We make picking machines and sell them through dealers, who build them into packing cells and add their own drives and cabinet. They need a ceiling-hung delta picking robot that takes goods up to 6 kg off a moving belt, turns them and sets them down. Dealers use different servo brands, so they must be able to fit other motors of the same standard face.

The robot hangs under a frame with three M16 bolts on a 455 mm circle. Nothing may stand above that mounting face. The cabinet's cables end in M17 power and M12 feedback plugs. Work is indoors, dry, at 5 to 40 °C, over packed goods that oil must not drip on. There is no washdown. Routine service should be possible from below.

We have turning, milling and an assembly bench. Local firms supply castings, sheet work, mouldings, printed parts, plating, composites and gears.

| Need | Target or limit |
|---|---|
| Working room | 1,300 mm diameter, at least 200 mm high |
| Lowest tool position in it | at most 1,350 mm below the mounting face |
| Payload, gripper included | 6 kg |
| Acceleration with 6 kg | 3 g, up and sideways |
| Tool turn | endless, 1,800°/s, 20 Nm peak |
| Repeatability | ±0.5 mm |
| Head and arms, tool at centre | within a 1,300 mm circle |
| Mass | at most 75 kg |
| Tool face | ISO 9409-1-31.5-4-M5 |
| Safety | ISO 10218-1; arms must not drop when power fails |
| Volume | 100 a year |
| Factory cost, without cabinet | €12,000 |

## Design

**Reach fixes the linkage**

I start at the rim of the working room, 650 mm from the centre, because everything bends most there. A rod pair swings sideways by asin(650/rod length). I want plain pinned joints that stop at 45°, so a rod must be longer than 650/sin 45° = 919 mm. I take 950 mm, which gives 43°. Much longer rods would only lower the room.

The shoulders sit 140 mm from the centre and the wrists 68 mm from the tool axis. With the platform at the far lower rim, 1,020 mm under the shoulders, shoulder and wrist are √(722² + 1,020²) = 1,250 mm apart. A 300 mm arm would be stretched straight. Mine puts the elbow 405 mm out and 35 mm down, 406.5 mm in all, so arm and rod reach 1,356 mm. The arm then stands 85° down, inside a stop at 95°. The room is 250 mm high, from 770 to 1,020 mm under the shoulders.

**Shoulders**

Lifting 6 kg at 3 g takes 240 N. At the centre with the arms level that is 240/3 × 0.405 = 32 Nm a shoulder, and the rods' lean adds 2 Nm. The motor's own rotor, seen through the gearbox, adds about 20 Nm (0.28 kg m² × 73 rad/s²), and arm, platform and shaft come on top. A 1 kW servo of 3.2 Nm with a 32:1 planetary gearbox gives 3.2 × 32 × 0.94 = 96 Nm continuously, and the gearbox allows 200 Nm peak. At 3,000 rpm the arm turns at 560°/s.

A cycloidal gearbox would have less backlash, but the cost aim speaks for the catalogue planetary unit. Its 3 arcmin make 0.35 mm at the elbow, but about 0.8 mm at the tool at the far lower rim. Unless the load keeps the teeth on one flank, ±0.5 mm needs a gearbox with less backlash; that must be worked out and tested.

Motor and gearbox lie in line with the shoulder axis. The motor's rear corner is then 564 mm from the centre, inside the 650 mm allowed, so I need no right-angle gearbox here. A turned adapter gives the motor a standard face, pilot 80 on a 100 mm circle, so dealers can fit their own brand. With one access hole, in its top, the shaft clamp could be reached only from above, through the plate. A second hole in the underside meets the clamp screw after half a motor turn, which is 5.6° of the arm. Each shoulder motor has a spring-applied brake.

The head could be one casting. At 100 a year it would need a pattern and still have every seat machined. I use a 28 mm plate of 6061 with three 25 mm brackets, screwed and dowelled. Pockets 25 mm deep take about 5 kg out of the plate. 
Three aluminium posts, 45 mm across and 140 mm tall, hold the plate under the frame, so the mounting face lies 110 + 28 + 140 = 278 mm above the shoulders. At 32° up an arm's outer end stands 227 mm above them (368 × sin 32° + 37.5 × cos 32°), and 261 mm in a full-speed blow, which presses the upper buffer in by 7°. On 5 mm pads it would stand 84 to 118 mm above the mounting face. A side force of 500 N at the tool, as from 17 kg at 3 g, bends the posts by 500/(3 × 61,500) = 0.003 mm, and their stretch moves the tool by about 0.012 mm more.

**Arms, rods and their joints**

The arm is a carbon tube, 75 mm across with 2 mm walls, bonded to a milled root and elbow head. At 200 Nm it sees 200,000 × 37.5/306,000 = 25 MPa. A full-speed blow on the upper buffer can bring 35 kN × 58 mm = 2,030 Nm, ten times as much, for which tube and bonds have still to be worked out. The root bolts straight to the gearbox's output flange, so the gearbox bearings carry all tilting. The gearbox supplier must confirm that load.

Rods are carbon tubes, 20 × 17 mm. One buckles at π² × 120,000 × 3,754/950² = 4.9 kN, and I estimate 1.1 kN at worst. Sprung ball cups would be quicker to change, but their springs would have to outpull that load. I pin each rod end in a fork instead, with dry PTFE bushes sized to 0.015 mm play, so these joints need no oil above the goods.

Two forks are pressed on a 10 mm cross shaft in two sealed bearings. About 0.87 kN acts across the shaft, 30 mm outside the bearing's middle: 870 × 30/98 = 266 MPa. Soft 303 stainless would bend, so the shaft is hardened 420. Elbows and wrists share all these pieces.

**Turning the tool from the ceiling**

A 500 W servo on the platform would weigh 2.9 kg, nearly half the payload, and drag cables through every pick. I keep it on the head and send the turn down a telescopic shaft with a cardan joint at each end.

The right-angle gearbox is 165 mm tall. Under the middle of the plate it would push the upper joint 86 mm down, and at the upper rim the joints would bend atan(650/620) = 46°. So it hangs 180 mm off centre, and a toothed belt inside the plate carries the turn to a short spindle. The upper joint then sits 30 mm under the shoulders and the bend is 43°. The motor runs at 3,000 rpm for 1,800°/s.

A splined steel shaft, 20 mm across and 570 mm long, would weigh 1.4 kg. Four hollow aluminium guide bars on a 56 mm circle weigh 0.7 kg. They slide in acetal bushes at the top of a 90 mm carbon tube, and a piston ties their lower ends together. At 45° the 20 Nm can rise to 28 Nm in the shaft, or 28/(4 × 0.028) = 250 N a bar. Both yokes of the telescope lie in one plane, so the joints' speed errors cancel.

At the platform one preloaded crossed-roller bearing, 40 × 65 × 10, carries the tool flange. The bent joint puts about 20 × tan 43° = 19 Nm of tilt on it, and a load that hangs below the flange adds its own.

**What happens when control is lost**

Each arm meets a polyurethane buffer 32° up and a sleeved pin 95° down. The upper buffer has 126 J to stop at full speed. After a blow at over half speed the gearbox and the joint bearings must be renewed. Whether they still hold the arm has to be worked out, and the buyer asked about the repair. The lower stop holds the drive's peak torque, 200/0.069 = 2.9 kN, or 2,900 × 14.5/170 = 250 MPa in its hardened pin. A slow run-in isn't worked out, and full speed is too much for it. An arm could break it, so the whole stop, from the horn on the arm to the pin's seat in the bracket, must be enlarged to take full speed.

The telescope's length depends on all three arms, so no shoulder stop can guard it. The controller must watch length and bend. Buffers at 696 and 1,184 mm between the crosses back it up, at half speed only. So the watch must be safety-rated and slow the arms so far ahead that the brakes alone suffice; that distance has to be worked out, and with it how much of the 3 g is left for braking near the room's edge.

**Making, wiring and building it**

At 100 a year I cut the aluminium pieces from plate, bar and block. Yokes, forks, rod ends, platform and tool flange are 7075; most others are 6061. Bearing seats that must line up are bored in one pass. Covers are laser-cut. Sliding pieces and cable clips are acetal. Motors, gearboxes, tubes, bearings, belt and buffers are bought.

No cable flexes in service. Each motor's two cables run along its top, through a clip, to inlets under the plate's rim, 186 mm below the mounting face.

Arms, rods and tube are bonded in jigs first. Posts, brackets, stops and spindle go on the plate, then telescope and platform, gearboxes and arms, fourth drive and belt, motors, rods and inlets. The telescope comes off whole: two screws under the tool flange, and the clamp and its dog-point screw at the spindle, release it. Gauge pins give each arm and the tool their zero.

**Check**

- Working room: met, 1,300 × 250 mm. At its limits rods and cardans bend 43° of 45°, the arms rise 31° of 32°, and the telescope needs 706 to 1,157 mm of its 696 to 1,184 mm.
- Lowest tool position: met, 1,020 + 26 + 278 = 1,324 mm below the mounting face.
- Payload and lift at 3 g: to be tested. At the worst rim position a joint bearing just reaches its static rating, by estimate; the load must be worked out, and a larger bearing fitted if no margin is left.
- Sideways 3 g: missed. I expect it near the middle, but only about 1.7 g at the lower rim; the controller must limit it. More takes larger gearboxes, joint bearings and probably motors; would the buyer accept 1.7 g there?
- Tool turn: endless and 1,800°/s met by the gearing. The 20 Nm peak is to be tested; continuous torque is 12 Nm, where the shaft winds up by about 1°.
- Repeatability: to be worked out and tested; the lower rim may need gearboxes with less backlash.
- Head and arms: met, about 1,150 mm across.
- Nothing above the mounting face: met, by 278 − 227 = 51 mm at the stop. In a full-speed blow on the upper buffer 278 − 261 = 17 mm are left if it gives 7° as estimated, which a test must show.
- Mass: first estimate 55 kg, a sum of the pieces nearer 65 kg; to be weighed, with room to 75.
- Frame bolts, tool face and cabinet plugs: met, with three M16 on 455 mm, four M5 on 31.5 mm, and M17 and M12 inlets.
- Exchangeable motors: met for the same standard face and shaft (pilot 80, shaft 19 × 40 mm; fourth drive pilot 60, shaft 14 × 30 mm); other plugs need other cables.
- Service from below: missed for the belt, which needs a 130 × 310 mm window in the frame, unless a trial shows that hands reach it from the side, between the posts. A shoulder motor can be changed from below, through the hole in its adapter's underside. The arms must be propped first, since the brake goes with the motor. The fourth motor's clamp hole opens upward under the plate, so a bent key must be tried there.
- Dry work without dripping oil: dry bushes and sealed bearings serve it; gearbox seals to be tested. At 5 to 40 °C the slit acetal bushes and ring have room to grow; the makers must confirm motors, gearboxes and glue.
- ISO 10218-1: missed. The lower stops have still to be sized for full speed, and the upper blow and the watch's slowing distance to be worked out. Brakes are fitted to hold the arms; their holding torque is to be tested and the assessment still to be done.
- Volume: cutting from stock needs no moulds or patterns, but the hours for 100 a year have still to be worked out.
- Cost: not costed; quotes and those hours must be set against €12,000. Planetary gearboxes, stock material and shared joint pieces serve it.

**Weak lower stops**

The model that follows doesn't have the larger lower stops yet. They, the safety-rated watch, the sums for the upper blow and the buyer's answers on it and on 1.7 g hold up its release.

design.py (build123d, millimetres) builds the pieces and their assembly, and ends with product, the parts list, where each made piece names the folder of its shop programs. Its other words: bodies: what moves as one, the first standing still; joins: how the copies of a body hold; joints: a tree, each at 0 in the pose drawn; stops: copies that meet at the end of a range; loops: pins that close a linkage; couples: gears, screws, belts and cables; order: each copy with the way it comes from, and how far; show: about six seconds of the product at work; stands: false if it is held, hung or bolted down; mounted: what a wall, door or bench holds; carries: the load of its use; yearly: how many are made in a year; spec: the ratings, loads, sizes and flows of such a product; drives: what moves each axis; tools: tool points with their payload; harnesses: wires and cables with their ends, holds and runs, cut to length; tolerances: datums, sizes and fits that matter, by piece. Part 1 of 3:

FILE: design.py
"""Open-frame delta picking robot: three arms and a telescopic shaft that turns the tool; 1300 mm, 6 kg."""
import math
from typing import NamedTuple

from build123d import *


class Holes(NamedTuple):
    """Like holes in one face, whose normal points out of the metal."""
    name: str
    face: Plane
    at: list
    d: float
    depth: float
    kind: str = "drill"      # drill, flat (flat floor), ream, bore or tap
    through: bool = False
    head: tuple = ()         # counterbore: diameter, depth
    lead: float = 0.4        # chamfer or countersink at the mouth
    fine: float = 0          # pitch of a fine thread

    @property
    def pitch(self):
        return self.fine or PITCH[self.d]


class Servo(NamedTuple):
    """Catalogue sizes of a servo motor."""
    side: float
    length: float
    flat: float              # width of each side between the corner flutes
    pilot: float
    circle: float
    screw: float
    shaft: float
    shaft_length: float
    stator: float
    rotor: float
    bulkhead: float          # from the face to the rear bearing


class Clip(NamedTuple):
    """Sizes of a clip for two cables, from the middle between their seats."""
    length: float
    rise: float              # of the seats over its foot
    side: float              # to each seat
    screws: list
    sunk: float              # depth of the screws' counterbores


class Cardan(NamedTuple):
    """Sizes of a cardan joint, from the middle of its cross."""
    inner: float             # to a cheek's inner face
    radius: float            # of a cheek's round end
    base: float              # to a yoke's base


def polar(r, angle):
    return (r * math.cos(math.radians(angle)), r * math.sin(math.radians(angle)))


def circle_of(d, count, first=0):
    return [polar(d / 2, first + 360 * k / count) for k in range(count)]


def corners(x, y):
    return [(x, y), (-x, y), (-x, -y), (x, -y)]


def each_leg(points, legs=(0, 1, 2)):
    """Points given for the first leg, repeated at the others."""
    return [polar(math.hypot(x, y), math.degrees(math.atan2(y, x)) + 120 * k) for k in legs for x, y in points]


def from_below(points):
    return [(x, -y) for x, y in points]


def top(z):
    return Plane.XY.offset(z)


def under(z):
    return Plane((0, 0, z), x_dir=(1, 0, 0), z_dir=(0, 0, -1))


def upper_side(y, z):
    return Plane((0, y, z), x_dir=(1, 0, 0), z_dir=(0, 1, 0))


PITCH = {3: 0.5, 4: 0.7, 5: 0.8, 6: 1, 8: 1.25, 10: 1.5, 16: 2}
SLIP = 0.04                  # off a pilot's or journal's diameter
SNUG = 0.02                  # off a shaft that a hub is clamped on
TIGHT = 0.02                 # off a hole that grips a dowel
EASY = 0.04                  # on the holes that slip over a pair of dowels
DOWELLED_SLIP = 0.15         # off a pilot that enters together with a dowel
BOND = 0.2                   # glue gap, on the diameter
LEAD = 0.5                   # lead-in chamfer

# Linkage. In a leg's frame x points outward, y along the shoulder axis, and the motor lies toward -y.
LEG_ANGLES = (300, 60, 180)
SHOULDER_R, PLATFORM_R = 140, 68
ARM_REACH, ELBOW_DROP = 405, 35
ROD_LENGTH, ROD_SPACING = 950, 136
SWING_UP, SWING_DOWN = 32, 95                        # to where the buffers touch
ROD_LEAN = math.degrees(math.asin((SHOULDER_R + ARM_REACH - PLATFORM_R) / ROD_LENGTH))
WRIST_DROP = ELBOW_DROP + ROD_LENGTH * math.cos(math.radians(ROD_LEAN))
UPPER_CROSS_DROP, LOWER_CROSS_RISE, YOKE_ANGLE = 30, 34, -30
CROSS_SPAN = WRIST_DROP - UPPER_CROSS_DROP - LOWER_CROSS_RISE

# Mastering: a 6 mm gauge pin through a bracket enters its arm's root with the arm level, and a 2 mm pin through the tool flange the bearing cap.
ZERO_D, ZERO_AT, TOOL_ZERO_D, TOOL_ZERO_R = 6, (76, 22), 2, 31

# Motors: IEC 60072 faces, pilot 80 on 100 and pilot 60 on 75
MAIN = Servo(side=90, length=315, flat=56, pilot=80, circle=100, screw=6, shaft=19, shaft_length=40, stator=76, rotor=44, bulkhead=205)
SMALL = Servo(side=70, length=290, flat=42, pilot=60, circle=75, screw=5, shaft=14, shaft_length=30, stator=58, rotor=32, bulkhead=205)
MOTOR_FLANGE = 10
HOOD_LENGTH, HOOD_HEIGHT, HOOD_HEEL, HOOD_CROWN = 57, 47, 16, 14
HOOD_SCREW_D, HOOD_SCREW_RISE, HOOD_SCREW_BACK = 5.5, 10, 6
CABLE_SIDE, CABLE_RISE, SOCKET_OUT = 13, 13, 6       # two sockets in each hood
POWER_D, FEEDBACK_D = 8.1, 5.4
POWER_PLUG, FEEDBACK_PLUG = (21, 52, 17), (15, 40, 12)       # M17 and M12: diameter, length, thread

# Shoulder gearbox: z runs from the bracket's face toward the motor; output flange to ISO 9409-1-63
GEAR_FACE_Y = -100
GEAR_PILOT, GEAR_FLANGE_D, GEAR_FLANGE, GEAR_BODY_D, GEAR_LENGTH, GEAR_SPIGOT = 110, 148, 8, 114, 48, 80
OUTPUT_D, OUTPUT_OUT, OUTPUT_REGISTER = 80, 29, 40
GEAR_SCREWS, ADAPTER_SCREWS = circle_of(135, 8, 22.5), circle_of(102, 4)
OUTPUT_DOWEL, *OUTPUT_SCREWS = circle_of(63, 8)
RING_TEETH, FAST_SUN, SLOW_SUN = 84, 12, 28          # module 1, drawn as pitch cylinders
FAST_PLANET, SLOW_PLANET = (RING_TEETH - FAST_SUN) / 2, (RING_TEETH - SLOW_SUN) / 2
FAST_RATIO, SLOW_RATIO = 1 + RING_TEETH / FAST_SUN, 1 + RING_TEETH / SLOW_SUN
FAST_PINS, SLOW_PINS = circle_of(FAST_SUN + FAST_PLANET, 3, 90), circle_of(SLOW_SUN + SLOW_PLANET, 4)
FAST_Z, SLOW_Z, MESH_GAP = 30, 10, 0.2
CLAMP_Z, CLAMP_X = 90, 15
FILL_PLUG_D, FILL_PLUG_Z, FILL_PLUG_ANGLE = 9, 41, -15

# Motor adapter: z from the gearbox's rear face
ADAPTER_D, ADAPTER_RING, ADAPTER_LENGTH, PILOT_DEPTH, SQUARE_CORNER = 124, 28, 70, 4, 4
CLIP_Z, CLIP_WIDTH, CLIP_TOP = 59, 12, 4
CLIP = Clip(58, 22, CABLE_SIDE, [(-23, 0), (23, 0)], 9)      # it lifts the cables over the adapter's ring
CLIP_WAY = [Holes("driver way", top(CLIP_WIDTH / 2), [(0, ADAPTER_SCREWS[0][0] - MAIN.side / 2 - CLIP.rise)], 9, CLIP_WIDTH, through=True, lead=0)]
ACCESS_D = 8
ADAPTER_BORE = [(MAIN.pilot / 2, ADAPTER_LENGTH, LEAD), (GEAR_SPIGOT / 2, 0, LEAD)]
ADAPTER_RIM = [(ADAPTER_D / 2, 0, 2), (ADAPTER_D / 2, ADAPTER_RING - 4)]
SEAM, SEAM_DEPTH, ADAPTER_SEAM_Z, GEAR_SEAM_Z = 1, 0.5, 11, 34
ADAPTER_NECK = [(ADAPTER_D / 2 - 5, ADAPTER_RING), (ADAPTER_D / 2 - 5, ADAPTER_RING + 2), (ADAPTER_D / 2 + 1, ADAPTER_RING + 10), (ADAPTER_D / 2 + 1, ADAPTER_LENGTH)]
ADAPTER_HOLES = [
    Holes("motor screws", top(ADAPTER_LENGTH), circle_of(MAIN.circle, 4, 45), MAIN.screw, 14, "tap"),
    Holes("gearbox screws", top(ADAPTER_RING), ADAPTER_SCREWS, 5.5, ADAPTER_RING, through=True, head=(9.5, 7), lead=0),
    Holes("clamp access", upper_side(MAIN.side / 2, CLAMP_Z - GEAR_LENGTH), [(CLAMP_X, 0)], ACCESS_D, 11, through=True),
    Holes("clip screws", upper_side(MAIN.side / 2, CLIP_Z), CLIP.screws, 4, 14, "tap", True),
    # Half a motor turn brings the clamp screw to this hole, for service from below.
    Holes("lower clamp access", Plane((0, -MAIN.side / 2, CLAMP_Z - GEAR_LENGTH), x_dir=(1, 0, 0), z_dir=(0, -1, 0)), [(-CLAMP_X, 0)], ACCESS_D, 11, through=True)]

# Fourth drive: a right-angle gearbox under the head plate and a belt inside it
BELT_SPAN, TURN_MOTOR_DROP = 180, 30
ANGLE_D, ANGLE_FOOT, ANGLE_NECK, ANGLE_NECK_D, ANGLE_PILOT, ANGLE_SPIGOT = 62, 35, 65, 66, 40, 36
ANGLE_SCREWS, NECK_SCREWS = circle_of(52, 4, 45), circle_of(48, 4)
ANGLE_RING, ANGLE_SUN, ANGLE_PLANET_Z = 54, 6, 56    # pitch diameters of the 10:1 stage
ANGLE_PLANET, ANGLE_RATIO = (ANGLE_RING - ANGLE_SUN) / 2, 1 + ANGLE_RING / ANGLE_SUN
ANGLE_PINS = circle_of(ANGLE_SUN + ANGLE_PLANET, 3, 90)
SMALL_ADAPTER, SMALL_CLAMP_Z, SMALL_CLAMP_X = 27, 13, 10.5
SMALL_CLIP, SMALL_CLIP_X = Clip(34, 7, 10, [(0, 0)], 4), -13
SMALL_ADAPTER_HOLES = [
    Holes("motor screws", top(SMALL_ADAPTER), circle_of(SMALL.circle, 4, 45), SMALL.screw, 13, "tap"),
    Holes("gearbox screws", top(SMALL_ADAPTER - PILOT_DEPTH), NECK_SCREWS, 4.5, SMALL_ADAPTER - PILOT_DEPTH, through=True, head=(8, 6), lead=0),
    Holes("clamp access", upper_side(SMALL.side / 2, SMALL_CLAMP_Z), [(SMALL_CLAMP_X, 0)], ACCESS_D, 26, through=True),
    Holes("clip screw", upper_side(SMALL.side / 2, SMALL_CLAMP_Z), [(SMALL_CLIP_X, 0)], 4, 11, "tap")]
PULLEY_TEETH, PULLEY_D, PULLEY_WIDTH, PULLEY_Z, BELT_WIDTH = 40, 62.5, 19, 7, 15       # HTD 5M
# Each pulley sits on a keyless locking bush, which holds 80 Nm and stands on its shaft's shoulder.
PULLEY_SHAFT, LOCK_D, LOCK, LOCK_Z, LOCK_SCREWS = 16, 32, 17, 6, circle_of(24.5, 4, 45)
SHAFT_TOP = LOCK_Z + LOCK

# Head plate: in the first leg's frame, z from its underside
PLATE_RISE, PLATE = 110, 28
PLATE_SHORT, PLATE_LONG, TAB_Y, TAB_X, PLATE_CORNER = 225, 195, -275, -65, 20
POCKET_DEPTH, POCKET_CORNER, BELT_POCKET, BELT_DEPTH = 25, 11, 80, 23                  # the belt passes the pulleys' flanges with 5 mm
# The plate stays solid from each stop block to its bracket and post.
LIGHT_POCKET = [(56, -72), (128, -72), (128, 26), (194, 26), (81, 222), (18, 186), (56, 120)]
TAB_POCKET = [(56, -261), (213, -261), (213, -196), (187, -196), (158, -167), (158, -103), (56, -103)]
SIDE_POCKET = [(24, -72), (128, -72), (128, 9), (24, -51)]
END_POCKET = [(-50, -261), (46, -261), (46, -237), (-50, -237)]
BRACKET, BRACKET_R, BRACKET_STEP = 25, 78, 18
BRACKET_SCREWS, BRACKET_DOWELS = (-64, -32, 0, 32, 64), (-48, 48)                      # class 12.9, for a blow on the upper buffer
BRACKET_Y = GEAR_FACE_Y + BRACKET / 2
# Upper stop. Rotor, arm, platform, telescope and 6 kg reach it as 2.65 kg m2: 126 J at full speed, 32 J at half. In 7 degrees (7 mm) the buffer takes
# about 125 J, at 35 kN, and brake and arm 20 J more; a bevel on the plate's corner keeps the tube 1 mm clear. After a blow at over half speed the
# gearbox and the joints' bearings are renewed.
BUFFER_D, BUFFER, BUFFER_REACH, BUFFER_STUD, STUD_LENGTH = 50, 20, 58, 10, 10
STOP_NOSE, STOP_NOSE_WIDTH = 42, 26
STOP_BACK, STOP_TAPER, STOP_WIDTH, STOP_DOWEL_SUNK, STOP_SCREW_SUNK = -8, 26, 50, 10, 9
STOP_SCREWS, STOP_DOWELS = [(3, -15), (3, 15)], [(21, -14), (21, 14)]
# Lower stop: a horn on the root's hub meets a sleeved pin in the bracket. It holds the drive's peak torque (2.9 kN), and a run-in with the loaded tool at 1.5 m/s (10 J).
STOP_PIN_R, STOP_PIN_D, STOP_PIN_SUNK, SLEEVE_D, SLEEVE, SLEEVE_GRIP = 69, 12, 20, 28, 25, 0.3
HORN_TOP, HORN_TIP, HORN_FOOT = 77, 10, 26
STOP_PIN_AT = polar(STOP_PIN_R, 90 - SWING_DOWN)
BEVEL, BEVEL_R, BEVEL_SKEW, BEVEL_START, BEVEL_LENGTH = 9, 220, 10, 10, 100
CEILING_BOLTS = each_leg([(186, -131)])
# Posts between plate and frame: in a full-speed blow on the upper buffer an arm's end rises 261 over the shoulders, and the posts' tops lie at 278.
POST_D, POST = 45, 140
POST_HOLES = [Holes("frame bolt", top(POST), [(0, 0)], 16, 32, "tap"), Holes("plate screw", under(0), [(0, 0)], 16, 34, "tap")]
# Each drive's two inlets point level and outward from a panel under the plate's rim, 186 below the posts' tops.
RIM_Y, TAB_RIM_Y = 7 - PLATE_LONG, 7 + TAB_Y
PANELS = [(0, 58, TAB_RIM_Y), (1, 20, RIM_Y), (2, 20, RIM_Y), (0, -18, TAB_RIM_Y)]      # leg, x and y in its frame
PANEL_LENGTH, PANEL_HEIGHT, PANEL, PANEL_SCREW_X, INLET_SIDE, INLET_DROP, INLET_DEPTH = 74, 32, 10, 31, 14, 18, 10
POWER_INLET, FEEDBACK_INLET = (-INLET_SIDE, -INLET_DROP), (INLET_SIDE, -INLET_DROP)
PANEL_FOOT = Plane.XZ.offset(PANEL_HEIGHT)
PANEL_HOLES = [Holes("power inlet", top(PANEL / 2), [POWER_INLET], 20, PANEL, "tap", True, fine=1.5), Holes("feedback inlet", top(PANEL / 2), [FEEDBACK_INLET], 16, PANEL, "tap", True, fine=1.5),
               Holes("plate screws", PANEL_FOOT, [(-PANEL_SCREW_X, 0), (PANEL_SCREW_X, 0)], 5.5, PANEL_HEIGHT, through=True, lead=0)]
PANEL_SCREWS = [p for leg, x, y in PANELS for p in each_leg([(x - PANEL_SCREW_X, y), (x + PANEL_SCREW_X, y)], [leg])]
EARTH = each_leg([(72, RIM_Y)], [2])                                                   # for the cell's protective conductor
COVER_WIDTH, COVER = 110, 2
COVER_SCREWS = [(x, y - BELT_SPAN / 2) for x, y in corners(46, 45) + [(0, 136), (0, -136)]]
HOUSING_PILOT, HOUSING_SUNK, SHAFT_HOLE = 52, 2, 37
HOUSING_SCREWS, MOUNT_SLOTS = corners(46, 22), [(x, y - 9) for x, y in corners(46, 13)]
MOUNT_SCREWS = [(x, y - BELT_SPAN) for x, y in MOUNT_SLOTS]
PLATE_HOLES = [
    Holes("bracket screws", top(PLATE), each_leg([(SHOULDER_R + x, BRACKET_Y) for x in BRACKET_SCREWS]), 11, PLATE, through=True, head=(17.5, 11), lead=0),
    Holes("bracket dowels", under(0), from_below(each_leg([(SHOULDER_R + x, BRACKET_Y) for x in BRACKET_DOWELS])), 8 + EASY, PLATE, "ream", True),
    Holes("stop screws", top(PLATE), each_leg([(SHOULDER_R + x, y) for x, y in STOP_SCREWS]), 9, PLATE, through=True, head=(15, STOP_SCREW_SUNK), lead=0),
    Holes("stop dowels", under(0), from_below(each_leg([(SHOULDER_R + x, y) for x, y in STOP_DOWELS])), 8 + EASY, PLATE, "ream", True),
    Holes("earth screw", under(0), from_below(EARTH), 6, 15, "tap"),
    Holes("mount screws", under(0), from_below(MOUNT_SCREWS), 6, 16, "tap"),
    Holes("panel screws", under(0), from_below(PANEL_SCREWS), 5, 15, "tap"),
    Holes("post screws", top(PLATE), CEILING_BOLTS, 17.5, PLATE, through=True),
    Holes("driver ways", top(PLATE), each_leg([(SHOULDER_R + CLAMP_X, GEAR_FACE_Y - CLAMP_Z)]), 5.5, PLATE, through=True, lead=0),
    Holes("cover screws", top(PLATE), COVER_SCREWS, 4, 10, "tap"),
    Holes("housing screws", under(0), HOUSING_SCREWS, 6, 15, "tap")]
BRACKET_HOLES = [
    Holes("gearbox screws", top(0), GEAR_SCREWS, 5, 15, "tap"),
    Holes("zero pin", top(0), [ZERO_AT], ZERO_D, BRACKET, "ream", True),
    Holes("plate screws", upper_side(PLATE_RISE, -BRACKET / 2), [(x, 0) for x in BRACKET_SCREWS], 10, 22, "tap"),
    Holes("plate dowels", upper_side(PLATE_RISE, -BRACKET / 2), [(x, 0) for x in BRACKET_DOWELS], 8 - TIGHT, 12, "ream"),
    Holes("stop pin", under(-BRACKET), from_below([STOP_PIN_AT]), STOP_PIN_D - TIGHT, STOP_PIN_SUNK, "ream")]
SLOT_D, SLOT_TRAVEL, MOUNT_WASHER = 6.8, 4, 1.6      # to tension the belt, the gearbox is pulled outward by a spring balance and screwed fast from below
MOUNT_LENGTH, MOUNT_WIDTH, MOUNT, MOUNT_HOLE = 110, 64, 10, 24
MOUNT_HOLES = [Holes("gearbox screws", top(MOUNT), ANGLE_SCREWS, 5.5, MOUNT, through=True, lead=2.95)]
ANGLE_TOP = PLATE_RISE + TURN_MOTOR_DROP - MOUNT

# Centre spindle in two 6004 bearings: z from the head plate's underside
SPINDLE_D, SPINDLE_SEAT, SPINDLE_BEARING, SPACER = 20, 42, 12, 44
# The spindle hangs by a KM4 locknut (M20 x 1, 24 kN), which clamps both inner rings to its collar and stays on for a belt change.
NUT_Z, NUT_D, NUT_FACE_D, NUT, NUT_PITCH, RELIEF_D, RELIEF = -2, 32, 26, 6, 1, 18.4, 2
LOWER_BEARING_Z = NUT_Z - 2 * SPINDLE_BEARING - SPACER
HOUSING_END, HOUSING_D, HOUSING_FLANGE_D, HOUSING_FLANGE = LOWER_BEARING_Z - 4, 62, 118, 8
DRIVE_YOKE_D, DRIVE_YOKE = 90, 19
UPPER, LOWER, CHEEK, CROSS, PIN_D, PIN_LENGTH = Cardan(31, 12, 42), Cardan(18, 10, 27), 9, 16, 8, 20
YOKE_SEAT_Z = UPPER.base + DRIVE_YOKE - UPPER_CROSS_DROP - PLATE_RISE
SHAFT_FOOT = YOKE_SEAT_Z - DRIVE_YOKE
# The drive yoke is a slit hub: two M6 screws clamp it on the spindle with 45 Nm, and a dog-point screw clocks it and keeps it from dropping.
YOKE_SLIT, YOKE_HINGE, PINCH_Y, PINCH_DROP, PINCH_SEAT, DOG_D, DOG_SUNK, DOG_LENGTH = 4, 8, (-16, 16), 10, 12, 4, 2.5, 16
PINCH_Z = UPPER.base + DRIVE_YOKE - PINCH_DROP
PINCH_SCREWS, YOKE_RIM = [(y, PINCH_Z) for y in PINCH_Y], Plane.YZ.offset(DRIVE_YOKE_D / 2)
DRIVE_YOKE_HOLES = [Holes("pinch screws", YOKE_RIM, PINCH_SCREWS, 6.6, (DRIVE_YOKE_D - YOKE_SLIT) / 2, through=True, head=(11, DRIVE_YOKE_D / 2 - PINCH_SEAT), lead=0),
                    Holes("pinch threads", Plane.YZ.offset(-YOKE_SLIT / 2), PINCH_SCREWS, 6, 13, "tap", lead=0),
                    Holes("dog screw", YOKE_RIM, [(0, PINCH_Z)], 6, (DRIVE_YOKE_D - SPINDLE_D) / 2 + 1, "tap", True, head=(6.6, 20), lead=0)]
HOUSING_TOP = HOUSING_SUNK - 0.3                     # short of the recess's floor, so that the flange seats
HOUSING_OUTSIDE = [(HOUSING_D / 2, HOUSING_END, 2), (HOUSING_D / 2, -HOUSING_FLANGE, 2), (HOUSING_FLANGE_D / 2, -HOUSING_FLANGE, 1), (HOUSING_FLANGE_D / 2, 0, LEAD),
                   ((HOUSING_PILOT - SLIP) / 2, 0), ((HOUSING_PILOT - SLIP) / 2, HOUSING_TOP, LEAD)]
HOUSING_BORE = [(SPINDLE_SEAT / 2, HOUSING_TOP, LEAD), (SPINDLE_SEAT / 2, LOWER_BEARING_Z), (SHAFT_HOLE / 2, LOWER_BEARING_Z), (SHAFT_HOLE / 2, HOUSING_END)]
HOUSING_HOLES = [Holes("plate screws", top(0), HOUSING_SCREWS, 6.6, HOUSING_FLANGE, through=True)]
SPINDLE_OUTSIDE = [((SPINDLE_D - SNUG) / 2, SHAFT_FOOT, LEAD), ((SPINDLE_D - SNUG) / 2, YOKE_SEAT_Z), (13, YOKE_SEAT_Z, LEAD), (13, LOWER_BEARING_Z, LEAD), (SPINDLE_D / 2, LOWER_BEARING_Z),
                   (SPINDLE_D / 2, LOCK_Z, 0.8), ((PULLEY_SHAFT - SNUG) / 2, LOCK_Z), ((PULLEY_SHAFT - SNUG) / 2, SHAFT_TOP, LEAD)]
SPINDLE_HOLES = [Holes("dog seat", Plane.YZ.offset(SPINDLE_D / 2), [(0, YOKE_SEAT_Z - PINCH_DROP)], DOG_D, DOG_SUNK, "flat", lead=0)]
OUTER_SPACER, INNER_SPACER = (41.8, SHAFT_HOLE, SPACER), (25, 20.1, SPACER)            # outside, bore, length
TOP_SPACER = (*OUTER_SPACER[:2], HOUSING_SUNK - NUT_Z)

# Upper arm: x from the shoulder axis. It is bonded in a jig that holds the root by its pilot and dowel and the elbow head by its bearing bore.
ARM_D, ARM_WALL, ARM_START, ARM_TUBE, ARM_LAP, ARM_HOLLOW = 75, 2, 95, 255, 35, 66
ARM_SPIGOT = ARM_D - 2 * ARM_WALL - BOND
ROOT_R, ROOT_WIDTH, ROOT_HEIGHT, ROOT_POCKET, ROOT_FLOOR, ROOT_HOLE, ROOT_HOLLOW_X = 50, 80, 92, 84, 14, 28, 48
ROOT_FACE_Y = GEAR_FACE_Y + OUTPUT_OUT
ROOT_NOSE = [(62, 60), (ARM_D / 2, ARM_START), (ARM_SPIGOT / 2, ARM_START), (ARM_SPIGOT / 2, ARM_START + ARM_LAP, 1)]
ROOT_BORE = [(ARM_HOLLOW / 2, ARM_START + ARM_LAP), (ARM_HOLLOW / 2, ROOT_HOLLOW_X), (0, ROOT_HOLLOW_X)]
RECESS_X, RECESS_LENGTH, RECESS_WIDTH, RECESS = 50, 44, 20, 4
ROOT_FACE = Plane.XZ.offset(-ROOT_FACE_Y)
ROOT_COVER, ROOT_COVER_SEAT, ROOT_COVER_SCREWS = 2, 2 * ROOT_R + 0.6, [polar((ROOT_POCKET / 2 + ROOT_R) / 2, a) for a in (-45, 45, 180)]
ROOT_SIDE = upper_side(ROOT_WIDTH / 2 - ROOT_COVER, 0)
ROOT_HOLES = [Holes("cover screws", ROOT_SIDE, ROOT_COVER_SCREWS, 3, 8, "tap", lead=0.2),
              Holes("flange screws", ROOT_FACE, OUTPUT_SCREWS, 6.6, ROOT_FLOOR, through=True), Holes("flange dowel", ROOT_FACE, [OUTPUT_DOWEL], 6 - TIGHT, ROOT_FLOOR, "ream", True),
              Holes("zero pin", Plane.XZ.offset(ROOT_WIDTH / 2), [ZERO_AT], ZERO_D, 8, "ream")]

# Elbows and wrists: a cross shaft in two flanged F6900 bearings, with a fork on each end
JOINT_WIDTH, JOINT_SHAFT, JOINT_RING, JOINT_BEARING, JOINT_LIP = 79, 10, 22, 6, 1.5
JOINT_SEAT = JOINT_RING - 0.01                       # M7
JOINT_INNER, JOINT_FLANGE_D, BALL_ROW_D, BALL_ROW, RACE_GAP = 13.8, 25, 19, 3, 0.1
ELBOW_BLOCK, ELBOW_CHAMFER = 32, 5
ELBOW_BROW = [(-ELBOW_BLOCK / 2, 36), (-38, ELBOW_DROP + ARM_D / 2 + 1), (0, ELBOW_DROP + ARM_D / 2 + 1), (0, 36)]
ELBOW_ROOMS = [(ARM_HOLLOW, ELBOW_DROP, -39), (44, 26, -27)]      # diameter, height of the centre, x of the floor
ELBOW_NECK = ARM_START + ARM_TUBE - ARM_REACH
ELBOW_CUP = [(ARM_SPIGOT / 2, ELBOW_NECK - ARM_LAP, 1), (ARM_SPIGOT / 2, ELBOW_NECK), (ARM_D / 2, ELBOW_NECK), (ARM_D / 2, -ELBOW_BLOCK / 2)]
ELBOW_HOLES = [Holes("bearing seats", Plane.XZ.offset(JOINT_WIDTH / 2), [(0, 0)], JOINT_SEAT, JOINT_WIDTH, "bore", True)]
FORK_R, FORK_WIDTH, FORK_GAP, FORK_THROAT, FORK_FLAT, FORK_DOWEL = 14, 38, 14, 14.5, 11, 21
SHIM_D, SHIM = 13, 0.5       # behind each fork, picked from 0.3 to 0.7 for under 0.02 of end play before the fork is pressed on
FORK_FOOT = (ROD_SPACING - JOINT_WIDTH) / 2 - JOINT_LIP - SHIM
# A fork is pressed on its shaft (h5 in H6, 0.025 to 0.04 tight), so that the seat stays shut under the rod's load.
# The dowel is only a keeper, and has room in the shaft.
FORK_GRIP, SHAFT_LEAD = 0.04, (0.3, 0.5)             # lead-in: off the radius, long
PIVOT_D, PIVOT_SHOULDER, PIVOT_THREAD = PIN_D - 0.01, 30, 11       # ISO 7379 shoulder screw 8 h8 x 30, M6: the shoulder bears in both cheeks
FORK_HOLES = [
    Holes("pivot shoulder", top(FORK_WIDTH / 2), [(0, 0)], PIN_D, PIVOT_SHOULDER, "bore"),
    Holes("pivot thread", under(-FORK_WIDTH / 2), [(0, 0)], 6, FORK_WIDTH - PIVOT_SHOULDER, "tap", True),
    Holes("cross pin", top(FORK_WIDTH / 2), [(-FORK_DOWEL, 0)], 4 - TIGHT, FORK_WIDTH, "ream", True),
    Holes("shaft seat", Plane((-FORK_FOOT, 0, 0), x_dir=(0, 1, 0), z_dir=(-1, 0, 0)), [(0, 0)], JOINT_SHAFT - FORK_GRIP, FORK_FOOT - FORK_THROAT, "ream", True, lead=0.3)]
JOINT_SHAFT_LENGTH = ROD_SPACING - 2 * (FORK_THROAT - SHAFT_LEAD[1])
JOINT_SHAFT_HOLES = [Holes("cross pins", Plane.YZ.offset(JOINT_SHAFT / 2), [(0, s * (ROD_SPACING / 2 - FORK_DOWEL)) for s in (-1, 1)], 4.2, JOINT_SHAFT, through=True, lead=0)]
# The wrapped bushes of eyes and cardans are drawn as fitted: after pressing, a mandrel sizes each bore to its pin plus BUSH_PLAY.
BUSH_D, BUSH_OVERSIZE, BUSH_PLAY, BUSH_FLANGE_D, BUSH_FLANGE, EYE_BUSH, CARDAN_BUSH = 10, 0.04, 0.015, 15, 1, 5.5, 9.5
BUSH_BEND = 1                # radius under a flange, to ISO 3547-1: the seat's mouth is chamfered as much, so that the flange lies flat

# Rods: z from the middle of an eye. They are bonded in a jig, whose two pins set the length and keep the eyes parallel.
ROD_D, ROD_WALL, ROD_END, ROD_LAP = 20, 1.5, 60, 30
EYE_R, EYE_TAPER, NECK_D = 12, 30, 11.5
EYE_FLOAT = 0.2              # along the pivot
EYE_WIDTH = FORK_GAP - 2 * BUSH_FLANGE - EYE_FLOAT
ROD_SPIGOT = ROD_D - 2 * ROD_WALL - BOND
EYE_TANGENT = polar(EYE_R, EYE_TAPER)
NECK_START = EYE_TANGENT[1] + (EYE_TANGENT[0] - NECK_D / 2) / math.tan(math.radians(EYE_TAPER))
ROD_END_SHANK = [EYE_TANGENT, (NECK_D / 2, NECK_START), (NECK_D / 2, 34), (ROD_D / 2, 47), (ROD_D / 2, ROD_END), (ROD_SPIGOT / 2, ROD_END), (ROD_SPIGOT / 2, ROD_END + ROD_LAP, 1)]
ROD_END_HOLES = [*[Holes("bush seat", side.offset(EYE_WIDTH / 2), [(0, 0)], BUSH_D, EYE_WIDTH, "ream", True, lead=BUSH_BEND) for side in (Plane.ZY, Plane.YZ)],
                 Holes("lightening", top(ROD_END + ROD_LAP), [(0, 0)], 11, 36, lead=0)]

# Telescope: z from the lower cross. The guide head is a cup, into which the bar yoke sinks as the telescope shuts.
TUBE_D, TUBE_WALL, TUBE_START, TUBE_END, CAP_LAP, CAP_FLOOR = 90, 2, 41, 614, 18, 6
TUBE_BORE = TUBE_D - 2 * TUBE_WALL
COLLAR_D, COLLAR_START, COLLAR_STEP, COLLAR_END, GUIDE_D, GUIDE_END = 98, 593, 43, 652, 108, 660
GUIDE_START, GUIDE, CUP_D, CUP_PLAY, LEDGE = 598, 24, 91, 0.1, 2
BAR_D, BAR_WALL, BAR_LENGTH, BAR_LAP, BAR_CIRCLE = 20, 2, 570, 18, 56
BARS, VENTS = circle_of(BAR_CIRCLE, 4, 45), circle_of(BAR_CIRCLE, 4)
HOLDER, HOLDER_LOBE, PORT_D = 20, 26, 4
SLIDE_D, SLIDE_FLANGE, PLUG_FLANGE, PLUG_LAP, PISTON, VENT_D = 25, 2, 2, 20, 12, 12
BARB, BARB_LENGTH = 0.4, 2.5                         # keeps a slide bush in the guide head
# A buffer meets the guide head's floor at each end of the stroke, and gives half its length before anything else touches.
END_BUFFER_D, END_STUD, SHUT_BUFFER, SHUT_BUFFER_SUNK, BULGE_D, OPEN_BUFFER = 25, 6, 20, 8, 32, 30
SHUT_BUFFER_SEAT = UPPER.base + HOLDER - SHUT_BUFFER_SUNK
PISTON_TOP = CROSS_SPAN - UPPER.base - HOLDER + BAR_LAP - BAR_LENGTH - PLUG_FLANGE
STROKE_IN, STROKE_OUT = CROSS_SPAN - SHUT_BUFFER_SEAT - SHUT_BUFFER - GUIDE_START - GUIDE, GUIDE_START - OPEN_BUFFER - PISTON_TOP
GUIDE_SCREWS, NOTCH_WIDTH, NOTCH = circle_of(100, 4), 8, 4      # the heads lie in notches of the rim
CAP_OUTSIDE = [(TUBE_D / 2, TUBE_START), ((TUBE_BORE - BOND) / 2, TUBE_START), ((TUBE_BORE - BOND) / 2, TUBE_START + CAP_LAP, 1)]
CAP_BORE = [(40, TUBE_START + CAP_LAP), (40, LOWER.base + CAP_FLOOR), (0, LOWER.base + CAP_FLOOR)]
COLLAR_LAP, COLLAR = TUBE_END - COLLAR_START, COLLAR_END - COLLAR_START
COLLAR_OUTSIDE = [(COLLAR_D / 2, 0, 1), (COLLAR_D / 2, COLLAR_STEP - 5), (GUIDE_D / 2, COLLAR_STEP), (GUIDE_D / 2, COLLAR)]
COLLAR_SEAT = [(CUP_D / 2, COLLAR, LEAD), (CUP_D / 2, COLLAR_LAP + LEDGE), (TUBE_BORE / 2, COLLAR_LAP + LEDGE, 1), (TUBE_BORE / 2, COLLAR_LAP)]
COLLAR_SOCKET = [((TUBE_D + BOND) / 2, COLLAR_LAP), ((TUBE_D + BOND) / 2, 0, LEAD)]
COLLAR_HOLES = [Holes("guide head screws", top(COLLAR), GUIDE_SCREWS, 4, 10, "tap")]
CUP_START, CUP_FLANGE, CUP_TOP = TUBE_END + LEDGE + 1 - GUIDE_START, COLLAR_END - GUIDE_START, GUIDE_END - GUIDE_START
GUIDE_OUTSIDE = [((TUBE_BORE - 1) / 2, 0, LEAD), ((TUBE_BORE - 1) / 2, CUP_START), ((CUP_D - CUP_PLAY) / 2, CUP_START, LEAD), ((CUP_D - CUP_PLAY) / 2, CUP_FLANGE),
                 (GUIDE_D / 2, CUP_FLANGE), (GUIDE_D / 2, CUP_TOP, LEAD)]
GUIDE_BORE = [(TUBE_BORE / 2, CUP_TOP, 1), (TUBE_BORE / 2, GUIDE), (0, GUIDE)]
GUIDE_HOLES = [Holes("bush seats", top(GUIDE), BARS, SLIDE_D, GUIDE, "ream", True), Holes("vents", top(GUIDE), VENTS, VENT_D, GUIDE, through=True, lead=0),
               Holes("collar screws", top(CUP_TOP), GUIDE_SCREWS, 4.5, CUP_TOP - CUP_FLANGE, through=True, lead=0)]
# A slide bush is slit, and a soft O-ring round it closes it on its bar and centres it in its seat: the tool turns 0.1 degrees before it bears hard.
SLIT, SLIDE_PLAY, BAR_PLAY, GARTER_BORE, GARTER_CORD, GARTER_GROOVE, GARTER_ROOT = 3, 0.04, 0.05, 23, 1, 1.5, 23.3
SLIDE_R, SLIDE_END, GARTER_Z = (SLIDE_D - SLIDE_PLAY) / 2, GUIDE + SLIDE_FLANGE, GUIDE / 2
SLIDE_OUTSIDE = [(SLIDE_R - BARB, -BARB_LENGTH), (SLIDE_R + BARB, -1), (SLIDE_R + BARB, -0.1), (SLIDE_R, -0.1), (SLIDE_R, GUIDE), (14, GUIDE), (14, SLIDE_END)]
SLIDE_BORE = [((BAR_D + BAR_PLAY) / 2, SLIDE_END, LEAD), ((BAR_D + BAR_PLAY) / 2, -BARB_LENGTH, LEAD)]
PLUG_OUTSIDE = [((BAR_D - 0.4) / 2, -PLUG_FLANGE, LEAD), ((BAR_D - 0.4) / 2, 0), ((BAR_D - BOND) / 2 - BAR_WALL, 0), ((BAR_D - BOND) / 2 - BAR_WALL, PLUG_LAP, 1)]
PLUG_HOLES = [Holes("piston screw", under(-PLUG_FLANGE), [(0, 0)], 8, PLUG_FLANGE + PLUG_LAP, "tap", True)]
# The piston ties the bars' ends together, so that the four twist as one cage; the plugs' collars keep its ring on.
# The ring is slit and floats on the piston: warmth closes the slit, and the float takes up what the piston and the ring's wall grow.
PISTON_D, PISTON_RIM_D, PISTON_RIM, RING_PLAY, RING_FLOAT = 72, 78, 2, 0.08, 0.15
PISTON_OUTSIDE = [(PISTON_RIM_D / 2, 0), (PISTON_RIM_D / 2, PISTON_RIM), ((PISTON_D - RING_FLOAT) / 2, PISTON_RIM), ((PISTON_D - RING_FLOAT) / 2, PISTON, LEAD)]
PISTON_HOLES = [Holes("bar screws", under(0), BARS, 8.5, PISTON, through=True, lead=0), Holes("vents", under(0), VENTS, VENT_D, PISTON, through=True, lead=0),
                Holes("buffer stud", under(0), [(0, 0)], END_STUD, PISTON, "tap", True)]
RING_LENGTH = PISTON - PISTON_RIM - 0.2
RING_OUTSIDE = [((TUBE_BORE - RING_PLAY) / 2, RING_LENGTH, LEAD), ((TUBE_BORE - RING_PLAY) / 2, 0, LEAD)]
RING_BORE = [(PISTON_D / 2, 0, LEAD), (PISTON_D / 2, RING_LENGTH)]
# The sockets are bored H7 in one set-up, so a bar (h8) sets within 0.03 of its place; it floats 0.055 in the guide head.
HOLDER_HOLES = [Holes("bar sockets", top(UPPER.base + HOLDER), BARS, BAR_D, BAR_LAP, "bore"),
                Holes("buffer recess", top(UPPER.base + HOLDER), [(0, 0)], BULGE_D, SHUT_BUFFER_SUNK, "flat"),
                Holes("buffer stud", top(SHUT_BUFFER_SEAT), [(0, 0)], END_STUD, HOLDER - SHUT_BUFFER_SUNK, "tap", True)]
GLUE_PORTS = [Holes("glue port", Plane((*polar((BAR_CIRCLE + HOLDER_LOBE) / 2, a), UPPER.base + 7), z_dir=(*polar(1, a), 0)), [(0, 0)], PORT_D, 5, through=True, lead=0) for a in range(45, 360, 90)]

# Platform: z from the plane of the wrist shafts; tool face to ISO 9409-1-31.5-4-M5
DECK_R, DECK_WAIST, DECK_TOP, LUG_R, LUG_GAP, LUG_CHAMFER = 55, 43, 2, 14, 48, 6
# The flange runs without play in one preloaded crossed-roller bearing (C0 10.6 kN: 270 Nm of tilt, 24 kN along its axis); the load asks 18 Nm.
TOOL_JOURNAL, TOOL_SEAT, TOOL_BEARING, TOOL_SHOULDER, TOOL_LIP = 40, 65, 10, 46.5, 58
BEARING_CAP_D, BEARING_CAP, CAP_SCREWS = 108, 3, circle_of(80, 6, 30)
FLANGE_D, FLANGE_FACE, FLANGE, TOOL_CIRCLE = 68, -26, 7, 31.5
NIP = 0.25                   # cap and yoke stop short of their faces, so that their screws clamp the bearing rings
TOOL_BEARING_Z = -LUG_R - NIP
FLANGE_JOINT, FLANGE_HOLE = TOOL_BEARING_Z + TOOL_BEARING - NIP, 16
YOKE_SCREWS, YOKE_DOWEL = circle_of(TOOL_CIRCLE, 2, 90), (-14, 0)      # screwed from below, so that the shaft comes off with its cardans whole
TOOL_YOKE_D, TOOL_YOKE_END = 60, LOWER_CROSS_RISE - FLANGE_JOINT - NIP
TOOL_YOKE_TIP = TOOL_YOKE_END + PILOT_DEPTH
PLATFORM_HOLES = [Holes("cap screws", under(-LUG_R), CAP_SCREWS, 3, 9, "tap"),
                  Holes("anchor threads", top(DECK_TOP), circle_of(94, 3, 60), 4, 9, "tap"),      # for a gripper's hose clip and the stay of its rotary union
                  *[Holes("bearing seats", Plane(Rot(0, 0, a) * Plane.XZ.offset(JOINT_WIDTH / 2).location), [(PLATFORM_R, 0)], JOINT_SEAT, JOINT_WIDTH, "bore", True) for a in (0, 120, 240)]]
BEARING_CAP_HOLES = [Holes("cap screws", under(0), CAP_SCREWS, 3.4, BEARING_CAP, through=True, lead=1.66),
                     Holes("zero pin", under(0), [polar(TOOL_ZERO_R, LEG_ANGLES[0] - YOKE_ANGLE + 90)], TOOL_ZERO_D, BEARING_CAP, "ream", True, lead=0)]
FLANGE_OUTSIDE = [(FLANGE_D / 2, FLANGE_FACE, 1), (FLANGE_D / 2, FLANGE_FACE + FLANGE, LEAD), (TOOL_SHOULDER / 2, FLANGE_FACE + FLANGE), (TOOL_SHOULDER / 2, TOOL_BEARING_Z),
                  (TOOL_JOURNAL / 2, TOOL_BEARING_Z), (TOOL_JOURNAL / 2, FLANGE_JOINT, LEAD)]
FLANGE_BORE = [(FLANGE_HOLE / 2, FLANGE_JOINT, LEAD), (FLANGE_HOLE / 2, FLANGE_FACE + 6), (10, FLANGE_FACE + 6), (10, FLANGE_FACE, LEAD)]
FLANGE_HOLES = [Holes("tool screws", under(FLANGE_FACE), circle_of(TOOL_CIRCLE, 4, 45), 5, 10, "tap"), Holes("tool dowel", under(FLANGE_FACE), [(TOOL_CIRCLE / 2, 0)], 5, 6, "ream"),
                Holes("yoke screws", under(FLANGE_FACE), YOKE_SCREWS, 5.5, FLANGE_JOINT - FLANGE_FACE, through=True, head=(9.5, FLANGE), lead=0),
                Holes("zero pin", under(FLANGE_FACE), [(-TOOL_ZERO_R, 0)], TOOL_ZERO_D, FLANGE, "ream", True, lead=0.2), Holes("yoke dowel", top(FLANGE_JOINT), [YOKE_DOWEL], 5 - TIGHT, 8, "ream")]
TOOL_YOKE_OUTSIDE = [(TOOL_YOKE_D / 2, LOWER.base + 4, LEAD), (TOOL_SHOULDER / 2, LOWER.base + 4), (TOOL_SHOULDER / 2, TOOL_YOKE_END, 0.3),
                     ((FLANGE_HOLE - DOWELLED_SLIP) / 2, TOOL_YOKE_END), ((FLANGE_HOLE - DOWELLED_SLIP) / 2, TOOL_YOKE_TIP, LEAD)]
TOOL_YOKE_HOLES = [Holes("flange screws", top(TOOL_YOKE_END), YOKE_SCREWS, 5, TOOL_YOKE_END - LOWER.base, "tap", True),
                   Holes("flange dowel", top(TOOL_YOKE_END), [YOKE_DOWEL], 5, TOOL_YOKE_END - LOWER.base, "ream", True)]


# ---------------------------------------------------------------- Features

def chamfered(points):
    """The corners of a half section; a third number at a corner is its chamfer."""
    out = []
    for k, (r, z, *size) in enumerate(points):
        if not size:
            out.append((r, z))
            continue
        for other in (points[k - 1], points[(k + 1) % len(points)]):
            share = size[0] / math.hypot(other[0] - r, other[1] - z)
            out.append((r + (other[0] - r) * share, z + (other[1] - z) * share))
    return out


def turned(points, on=Plane.XY, mode=Mode.ADD):
    """Revolves a half section of (radius, height) about the normal of a plane."""
    with BuildSketch(Plane(on.origin, x_dir=on.x_dir, z_dir=-on.y_dir)) as half:
        with BuildLine():
            Polyline(*chamfered(points), close=True)
        make_face()
    revolve(half.sketch, Axis(on.origin, on.z_dir), mode=mode)


def disc(d, start, end, at=((0, 0),), on=Plane.XY, mode=Mode.ADD):
    """Round bosses or pockets between two heights over a plane."""
    with BuildSketch(on.offset(start)) as rounds:
        with Locations(*at):
            Circle(d / 2)
    extrude(rounds.sketch, end - start, dir=on.z_dir, mode=mode)


def pilot_of(h):
    """Diameter and full depth of the drill that opens a hole."""
    if h.kind == "tap":
        return round(h.d - h.pitch, 1), h.depth + (0 if h.through else 3 * h.pitch)
    if h.kind == "ream":
        return round(h.d) - (0.2 if h.d <= 12 else 0.4), h.depth + (0 if h.through else 1)
    return round(h.d) - 0.5 if h.kind == "bore" else h.d, h.depth


def drilled(sets):
    """Cuts sets of holes, with their lead-ins, counterbores and 140 degree drill points."""
    for h in sets:
        r, (pilot, reach) = h.d / 2, pilot_of(h)
        mouth = [(r + h.lead, 0), (r, -h.lead)] if h.lead else [(r, 0)]
        if h.head:
            mouth = [(h.head[0] / 2, 0), (h.head[0] / 2, -h.head[1]), (r, -h.head[1])]
        floor = [(0, -h.depth)]
        if not h.through and h.kind not in ("flat", "bore"):
            run_out = [(pilot / 2, -h.depth), (pilot / 2, -reach)] if reach > h.depth else []
            floor = [*run_out, (0, -reach - pilot / 2 * math.tan(math.radians(20)))]
        with BuildPart(mode=Mode.PRIVATE) as hole:
            turned([(0, 0), *mouth, (r, -h.depth), *floor])
        with Locations(*[h.face.location * Pos(x, y) for x, y in h.at]):
            add(hole.part, mode=Mode.SUBTRACT)


def hexagon(flats, start, end, mode=Mode.SUBTRACT):
    with BuildSketch(top(start)) as six:
        RegularPolygon(flats / 2, 6, major_radius=False, rotation=30)
    extrude(six.sketch, end - start, mode=mode)


def groove(root, z, width):
    """A groove round the z axis, from the diameter of its root outward."""
    turned([(root / 2, z - width / 2), (root / 2 + 2, z - width / 2), (root / 2 + 2, z + width / 2), (root / 2, z + width / 2)], mode=Mode.SUBTRACT)


def sunk_head(face, d):
    """The sunk head of a bought unit's own socket screw or plug."""
    turned([(0, 0), (d / 2 + 0.5, 0), (d / 2 + 0.5, -2), (d / 2, -2), (d / 2, -0.5), (0, -0.5)], face, Mode.SUBTRACT)
    with BuildSketch(face) as socket:
        RegularPolygon(d / 4, 6, major_radius=False)
    extrude(socket.sketch, -2.5, mode=Mode.SUBTRACT)


def slit(d, length):
    """Opens a ring on its +x side."""
    Box(d, SLIT, 3 * length, align=(Align.MIN, Align.CENTER, Align.CENTER), mode=Mode.SUBTRACT)


def make_ring(outside, bore, length):
    with BuildPart() as ring:
        with BuildSketch():
            Circle(outside / 2)
            Circle(bore / 2, mode=Mode.SUBTRACT)
        extrude(amount=length)
    return ring.part


def rounded_outline(points, radius):
    with BuildSketch() as outline:
        Polygon(*points, align=None)
        fillet(outline.vertices(), radius)
    return outline.sketch


# ---------------------------------------------------------------- Head

def plate_outline():
    hexagon_corners = each_leg([(PLATE_SHORT, -PLATE_LONG), (PLATE_SHORT, 0)])[1:]
    return rounded_outline([*hexagon_corners, (TAB_X, hexagon_corners[-1][1]), (TAB_X, TAB_Y), (PLATE_SHORT, TAB_Y)], PLATE_CORNER)


def belt_outline(width):
    with BuildSketch() as outline:
        with Locations((0, -BELT_SPAN / 2)):
            SlotCenterToCenter(BELT_SPAN, width, rotation=90)
    return outline.sketch


def plate_pockets():
    light = (LIGHT_POCKET, each_leg(LIGHT_POCKET, [1]), each_leg(SIDE_POCKET, [2]), TAB_POCKET, END_POCKET)
    return [rounded_outline(p, POCKET_CORNER) for p in light]


def plate_bevel():
    with BuildSketch(Plane.XZ.offset(BEVEL_START)) as bevel:
        Polygon((BEVEL_R - BEVEL, 0), (BEVEL_R + BEVEL, 0), (BEVEL_R + BEVEL, 2 * BEVEL), align=None)
    return bevel.sketch


def make_head_plate():
    with BuildPart() as plate:
        extrude(plate_outline(), PLATE)
        for angle in (0, 120, 240):
            extrude(Rot(0, 0, angle + BEVEL_SKEW) * plate_bevel(), BEVEL_LENGTH, mode=Mode.SUBTRACT)
        with BuildSketch(top(PLATE)):
            add(plate_pockets())
        extrude(amount=-POCKET_DEPTH, mode=Mode.SUBTRACT)
        extrude(top(PLATE) * belt_outline(BELT_POCKET), -BELT_DEPTH, mode=Mode.SUBTRACT)
        disc(SHAFT_HOLE, 0, PLATE, [(0, 0), (0, -BELT_SPAN)], mode=Mode.SUBTRACT)
        drilled([Holes("housing pilot", under(0), [(0, 0)], HOUSING_PILOT, HOUSING_SUNK, "bore"), *PLATE_HOLES])
    return plate.part


def make_frame_post():
    with BuildPart() as post:
        turned([(0, 0), (POST_D / 2, 0, 1), (POST_D / 2, POST, 1), (0, POST)])
        drilled(POST_HOLES)
    return post.part


def bracket_outline():
    with BuildSketch() as outline:
        edge, step = PLATE_SHORT - SHOULDER_R, (math.sqrt(BRACKET_R ** 2 - BRACKET_STEP ** 2), -BRACKET_STEP)
        with BuildLine():
            Polyline(step, (edge, -BRACKET_STEP), (edge, PLATE_RISE), (-BRACKET_R, PLATE_RISE), (-BRACKET_R, 0))
            ThreePointArc((-BRACKET_R, 0), (0, -BRACKET_R), step)
        make_face()
        fillet(outline.vertices().sort_by_distance(step)[0], 8.5)
    return outline.sketch


def make_bracket():
    with BuildPart() as bracket:
        extrude(bracket_outline(), BRACKET, dir=(0, 0, -1))
        drilled([Holes("gearbox pilot", top(0), [(0, 0)], GEAR_PILOT, BRACKET, "bore", True), *BRACKET_HOLES])
    return bracket.part


def buffer_seat():
    """The face that carries the buffer: parallel to the arm root's top at the end of its upward swing."""
    return Plane(Rot(0, -SWING_UP, 0) * Pos(BUFFER_REACH, 0, ROOT_HEIGHT / 2 + BUFFER) * Rot(180, 0, 0))


def stop_outline():
    seat, slope = buffer_seat().origin, math.tan(math.radians(SWING_UP))
    with BuildSketch(Plane.XZ) as outline:
        Polygon(*[(x, seat.Z + (x - seat.X) * slope) for x in (STOP_BACK, STOP_NOSE)], (STOP_NOSE, PLATE_RISE), (STOP_BACK, PLATE_RISE), align=None)
        fillet(outline.vertices().sort_by(Axis.Y)[:2], 2)
    return outline.sketch


def stop_plan():
    """The block from above: as wide as its buffer, and tapered to the nose."""
    with BuildSketch(top(PLATE_RISE)) as plan:
        half = [(STOP_BACK, -STOP_WIDTH / 2), (STOP_TAPER, -STOP_WIDTH / 2), (STOP_NOSE, -STOP_NOSE_WIDTH / 2)]
        Polygon(*half, *from_below(half[::-1]), align=None)
    return plan.sketch

def stop_holes():
    return [Holes("plate screws", top(PLATE_RISE), STOP_SCREWS, 8, 18, "tap"), Holes("plate dowels", top(PLATE_RISE), STOP_DOWELS, 8 - TIGHT, STOP_DOWEL_SUNK, "ream"),
            Holes("buffer stud", buffer_seat(), [(0, 0)], BUFFER_STUD, STUD_LENGTH + 3, "tap")]


def make_stop_block():
    with BuildPart() as block:
        extrude(stop_outline(), STOP_WIDTH / 2, both=True)
        extrude(stop_plan(), -PLATE_RISE, mode=Mode.INTERSECT)
        drilled(stop_holes())
    return block.part


def square_outline(motor):
    return rounded_outline(corners(motor.side / 2, motor.side / 2), SQUARE_CORNER)


def make_motor_adapter():
    with BuildPart() as adapter:
        turned(ADAPTER_RIM + ADAPTER_NECK + ADAPTER_BORE)
        groove(ADAPTER_D - 2 * SEAM_DEPTH, ADAPTER_SEAM_Z, SEAM)
        with BuildSketch(top(ADAPTER_RING)):
            Circle(ADAPTER_D)
            add(square_outline(MAIN), mode=Mode.SUBTRACT)
        extrude(amount=ADAPTER_LENGTH, mode=Mode.SUBTRACT)
        drilled(ADAPTER_HOLES)
    return adapter.part


def make_small_adapter():
    with BuildPart() as adapter:
        extrude(square_outline(SMALL), SMALL_ADAPTER)
        drilled([Holes("gearbox pilot", under(0), [(0, 0)], ANGLE_SPIGOT, SMALL_ADAPTER, "bore", True),
                 Holes("motor pilot", top(SMALL_ADAPTER), [(0, 0)], SMALL.pilot, PILOT_DEPTH, "bore"), *SMALL_ADAPTER_HOLES])
    return adapter.part


def clip_seats(size):
    return [Holes("cable seat", top(CLIP_WIDTH / 2), [(x, 0)], d - 0.1, CLIP_WIDTH, through=True, lead=0) for x, d in ((size.side, POWER_D), (-size.side, FEEDBACK_D))]


def clip_screws(size):
    return Holes("clip screws", upper_side(CLIP_TOP, 0), size.screws, 4.5, CLIP_TOP + size.rise, through=True, head=(8, size.sunk), lead=0)


def clip_mouths(size):
    """The gaps through which the cables snap into their seats."""
    with BuildSketch() as mouths:
        for h in clip_seats(size):
            with Locations(*h.at):
                Rectangle(0.8 * h.d, CLIP_TOP, align=(Align.CENTER, Align.MIN))
    return mouths.sketch


def make_clip(size, ways=()):
    with BuildPart() as clip:
        with Locations((0, (CLIP_TOP - size.rise) / 2)):
            Box(size.length, CLIP_TOP + size.rise, CLIP_WIDTH)
        extrude(clip_mouths(size), CLIP_WIDTH / 2, both=True, mode=Mode.SUBTRACT)
        drilled([*clip_seats(size), *ways, clip_screws(size)])
    return clip.part


def make_cable_clip():
    return make_clip(CLIP, CLIP_WAY)


def make_small_clip():
    return make_clip(SMALL_CLIP)


def make_inlet_panel():
    """Its top, at y = 0, lies against the head plate; the inlets point along z."""
    with BuildPart() as panel:
        Box(PANEL_LENGTH, PANEL_HEIGHT, PANEL, align=(Align.CENTER, Align.MAX, Align.CENTER))
        drilled(PANEL_HOLES)
    return panel.part


def mount_outline():
    return rounded_outline(corners(MOUNT_LENGTH / 2, MOUNT_WIDTH / 2), 10)


def mount_slots():
    with BuildSketch() as slots:
        with Locations(*MOUNT_SLOTS):
            SlotCenterToCenter(SLOT_TRAVEL, SLOT_D, rotation=90)
    return slots.sketch


def make_gearbox_mount():
    with BuildPart() as mount:
        extrude(mount_outline(), MOUNT)
        disc(MOUNT_HOLE, 0, MOUNT, mode=Mode.SUBTRACT)
        extrude(mount_slots(), MOUNT, mode=Mode.SUBTRACT)
        drilled([Holes("gearbox pilot", under(0), [(0, 0)], ANGLE_PILOT, PILOT_DEPTH, "bore"), *MOUNT_HOLES])
    return mount.part


def make_belt_cover():
    with BuildPart() as cover:
        extrude(belt_outline(COVER_WIDTH), COVER)
        disc(4.5, 0, COVER, COVER_SCREWS, mode=Mode.SUBTRACT)
    return cover.part


def make_spindle_housing():
    with BuildPart() as housing:
        turned(HOUSING_OUTSIDE + HOUSING_BORE)
        drilled(HOUSING_HOLES)
    return housing.part


def make_drive_spindle():
    with BuildPart() as spindle:
        turned([(0, SHAFT_FOOT), *SPINDLE_OUTSIDE, (0, SHAFT_TOP)])
        groove(RELIEF_D, NUT_Z, RELIEF)
        drilled(SPINDLE_HOLES)
    return spindle.part


def make_outer_spacer():
    return make_ring(*OUTER_SPACER)


def make_inner_spacer():
    return make_ring(*INNER_SPACER)


def make_top_spacer():
    return make_ring(*TOP_SPACER)


# ---------------------------------------------------------------- Arms and rods

def root_outline():
    with BuildSketch(Plane.XZ) as outline:
        Circle(ROOT_R)
        Rectangle(2 * ROOT_R + 2, ROOT_HEIGHT, mode=Mode.INTERSECT)
        Rectangle(ARM_START + ARM_LAP + 1, ROOT_HEIGHT, align=(Align.MIN, Align.CENTER))
    return outline.sketch


def hub_outline():
    """The hub with its horn, whose upright face meets the lower buffer."""
    with BuildSketch(ROOT_FACE) as outline:
        face = -SLEEVE_D / 2
        Circle(ROOT_R)
        Polygon((face, 0), (face, HORN_TOP), (face - HORN_TIP, HORN_TOP), (face - HORN_FOOT, 0), align=None)
        fillet(outline.vertices().filter_by(lambda v: 1 < v.Y < ROOT_R), 10.5)
        fillet(outline.vertices().group_by(Axis.Y)[-1], 2)
    return outline.sketch


def root_recess():
    with BuildSketch(under(-ROOT_HEIGHT / 2)) as recess:
        with Locations((RECESS_X, 0)):
            RectangleRounded(RECESS_LENGTH, RECESS_WIDTH, 5.5)
    return recess.sketch


def make_arm_root():
    with BuildPart() as root:
        extrude(root_outline(), ROOT_WIDTH / 2, both=True)
        turned([(0, -2 * ROOT_R), (ROOT_NOSE[0][0], -2 * ROOT_R), *ROOT_NOSE, *ROOT_BORE], Plane.YZ, Mode.INTERSECT)
        hub, spigot = -ROOT_FACE_Y, (OUTPUT_REGISTER - DOWELLED_SLIP) / 2
        extrude(hub_outline(), hub - ROOT_WIDTH / 2, dir=(0, 1, 0))
        chamfer(root.faces().sort_by(Axis.Y)[0].edges(), LEAD)
        turned([(0, hub), (spigot, hub), (spigot, hub + PILOT_DEPTH, LEAD), (0, hub + PILOT_DEPTH)], Plane.XZ)
        disc(ROOT_POCKET, -ROOT_WIDTH / 2, hub - ROOT_FLOOR, on=Plane.XZ, mode=Mode.SUBTRACT)
        disc(ROOT_COVER_SEAT, 0, ROOT_COVER, on=ROOT_SIDE, mode=Mode.SUBTRACT)
        disc(ROOT_HOLE, 0, hub + PILOT_DEPTH, on=Plane.XZ, mode=Mode.SUBTRACT)
        extrude(root_recess(), -RECESS, mode=Mode.SUBTRACT)
        drilled(ROOT_HOLES)
    return root.part


def root_cover_outline():
    with BuildSketch() as outline:
        Circle(ROOT_R)
        Rectangle(2 * ROOT_R + 2, ROOT_HEIGHT, mode=Mode.INTERSECT)
    return outline.sketch


def make_root_cover():
    with BuildPart() as cover:
        extrude(root_cover_outline(), ROOT_COVER)
        disc(3.4, 0, ROOT_COVER, ROOT_COVER_SCREWS, mode=Mode.SUBTRACT)
    return cover.part


def make_arm_tube():
    return make_ring(ARM_D, ARM_D - 2 * ARM_WALL, ARM_TUBE)


def elbow_brow():
    with BuildSketch(Plane.XZ) as brow:
        Polygon(*ELBOW_BROW, align=None)
    return brow.sketch


def make_elbow_head():
    with BuildPart() as head:
        Box(ELBOW_BLOCK, JOINT_WIDTH, ELBOW_BLOCK)
        chamfer(head.edges().filter_by(Axis.Y).filter_by(lambda e: e.center().X > 0 or e.center().Z < 0), ELBOW_CHAMFER)
        turned([*ELBOW_CUP, (0, -ELBOW_BLOCK / 2), (0, ELBOW_NECK - ARM_LAP)], Plane((0, 0, ELBOW_DROP), x_dir=(0, 0, 1), z_dir=(1, 0, 0)))
        extrude(elbow_brow(), ARM_D, both=True, mode=Mode.SUBTRACT)
        for d, z, floor in ELBOW_ROOMS:
            disc(d, ELBOW_NECK - ARM_LAP, floor, [(0, z)], Plane.YZ, Mode.SUBTRACT)
        drilled(ELBOW_HOLES)
    return head.part
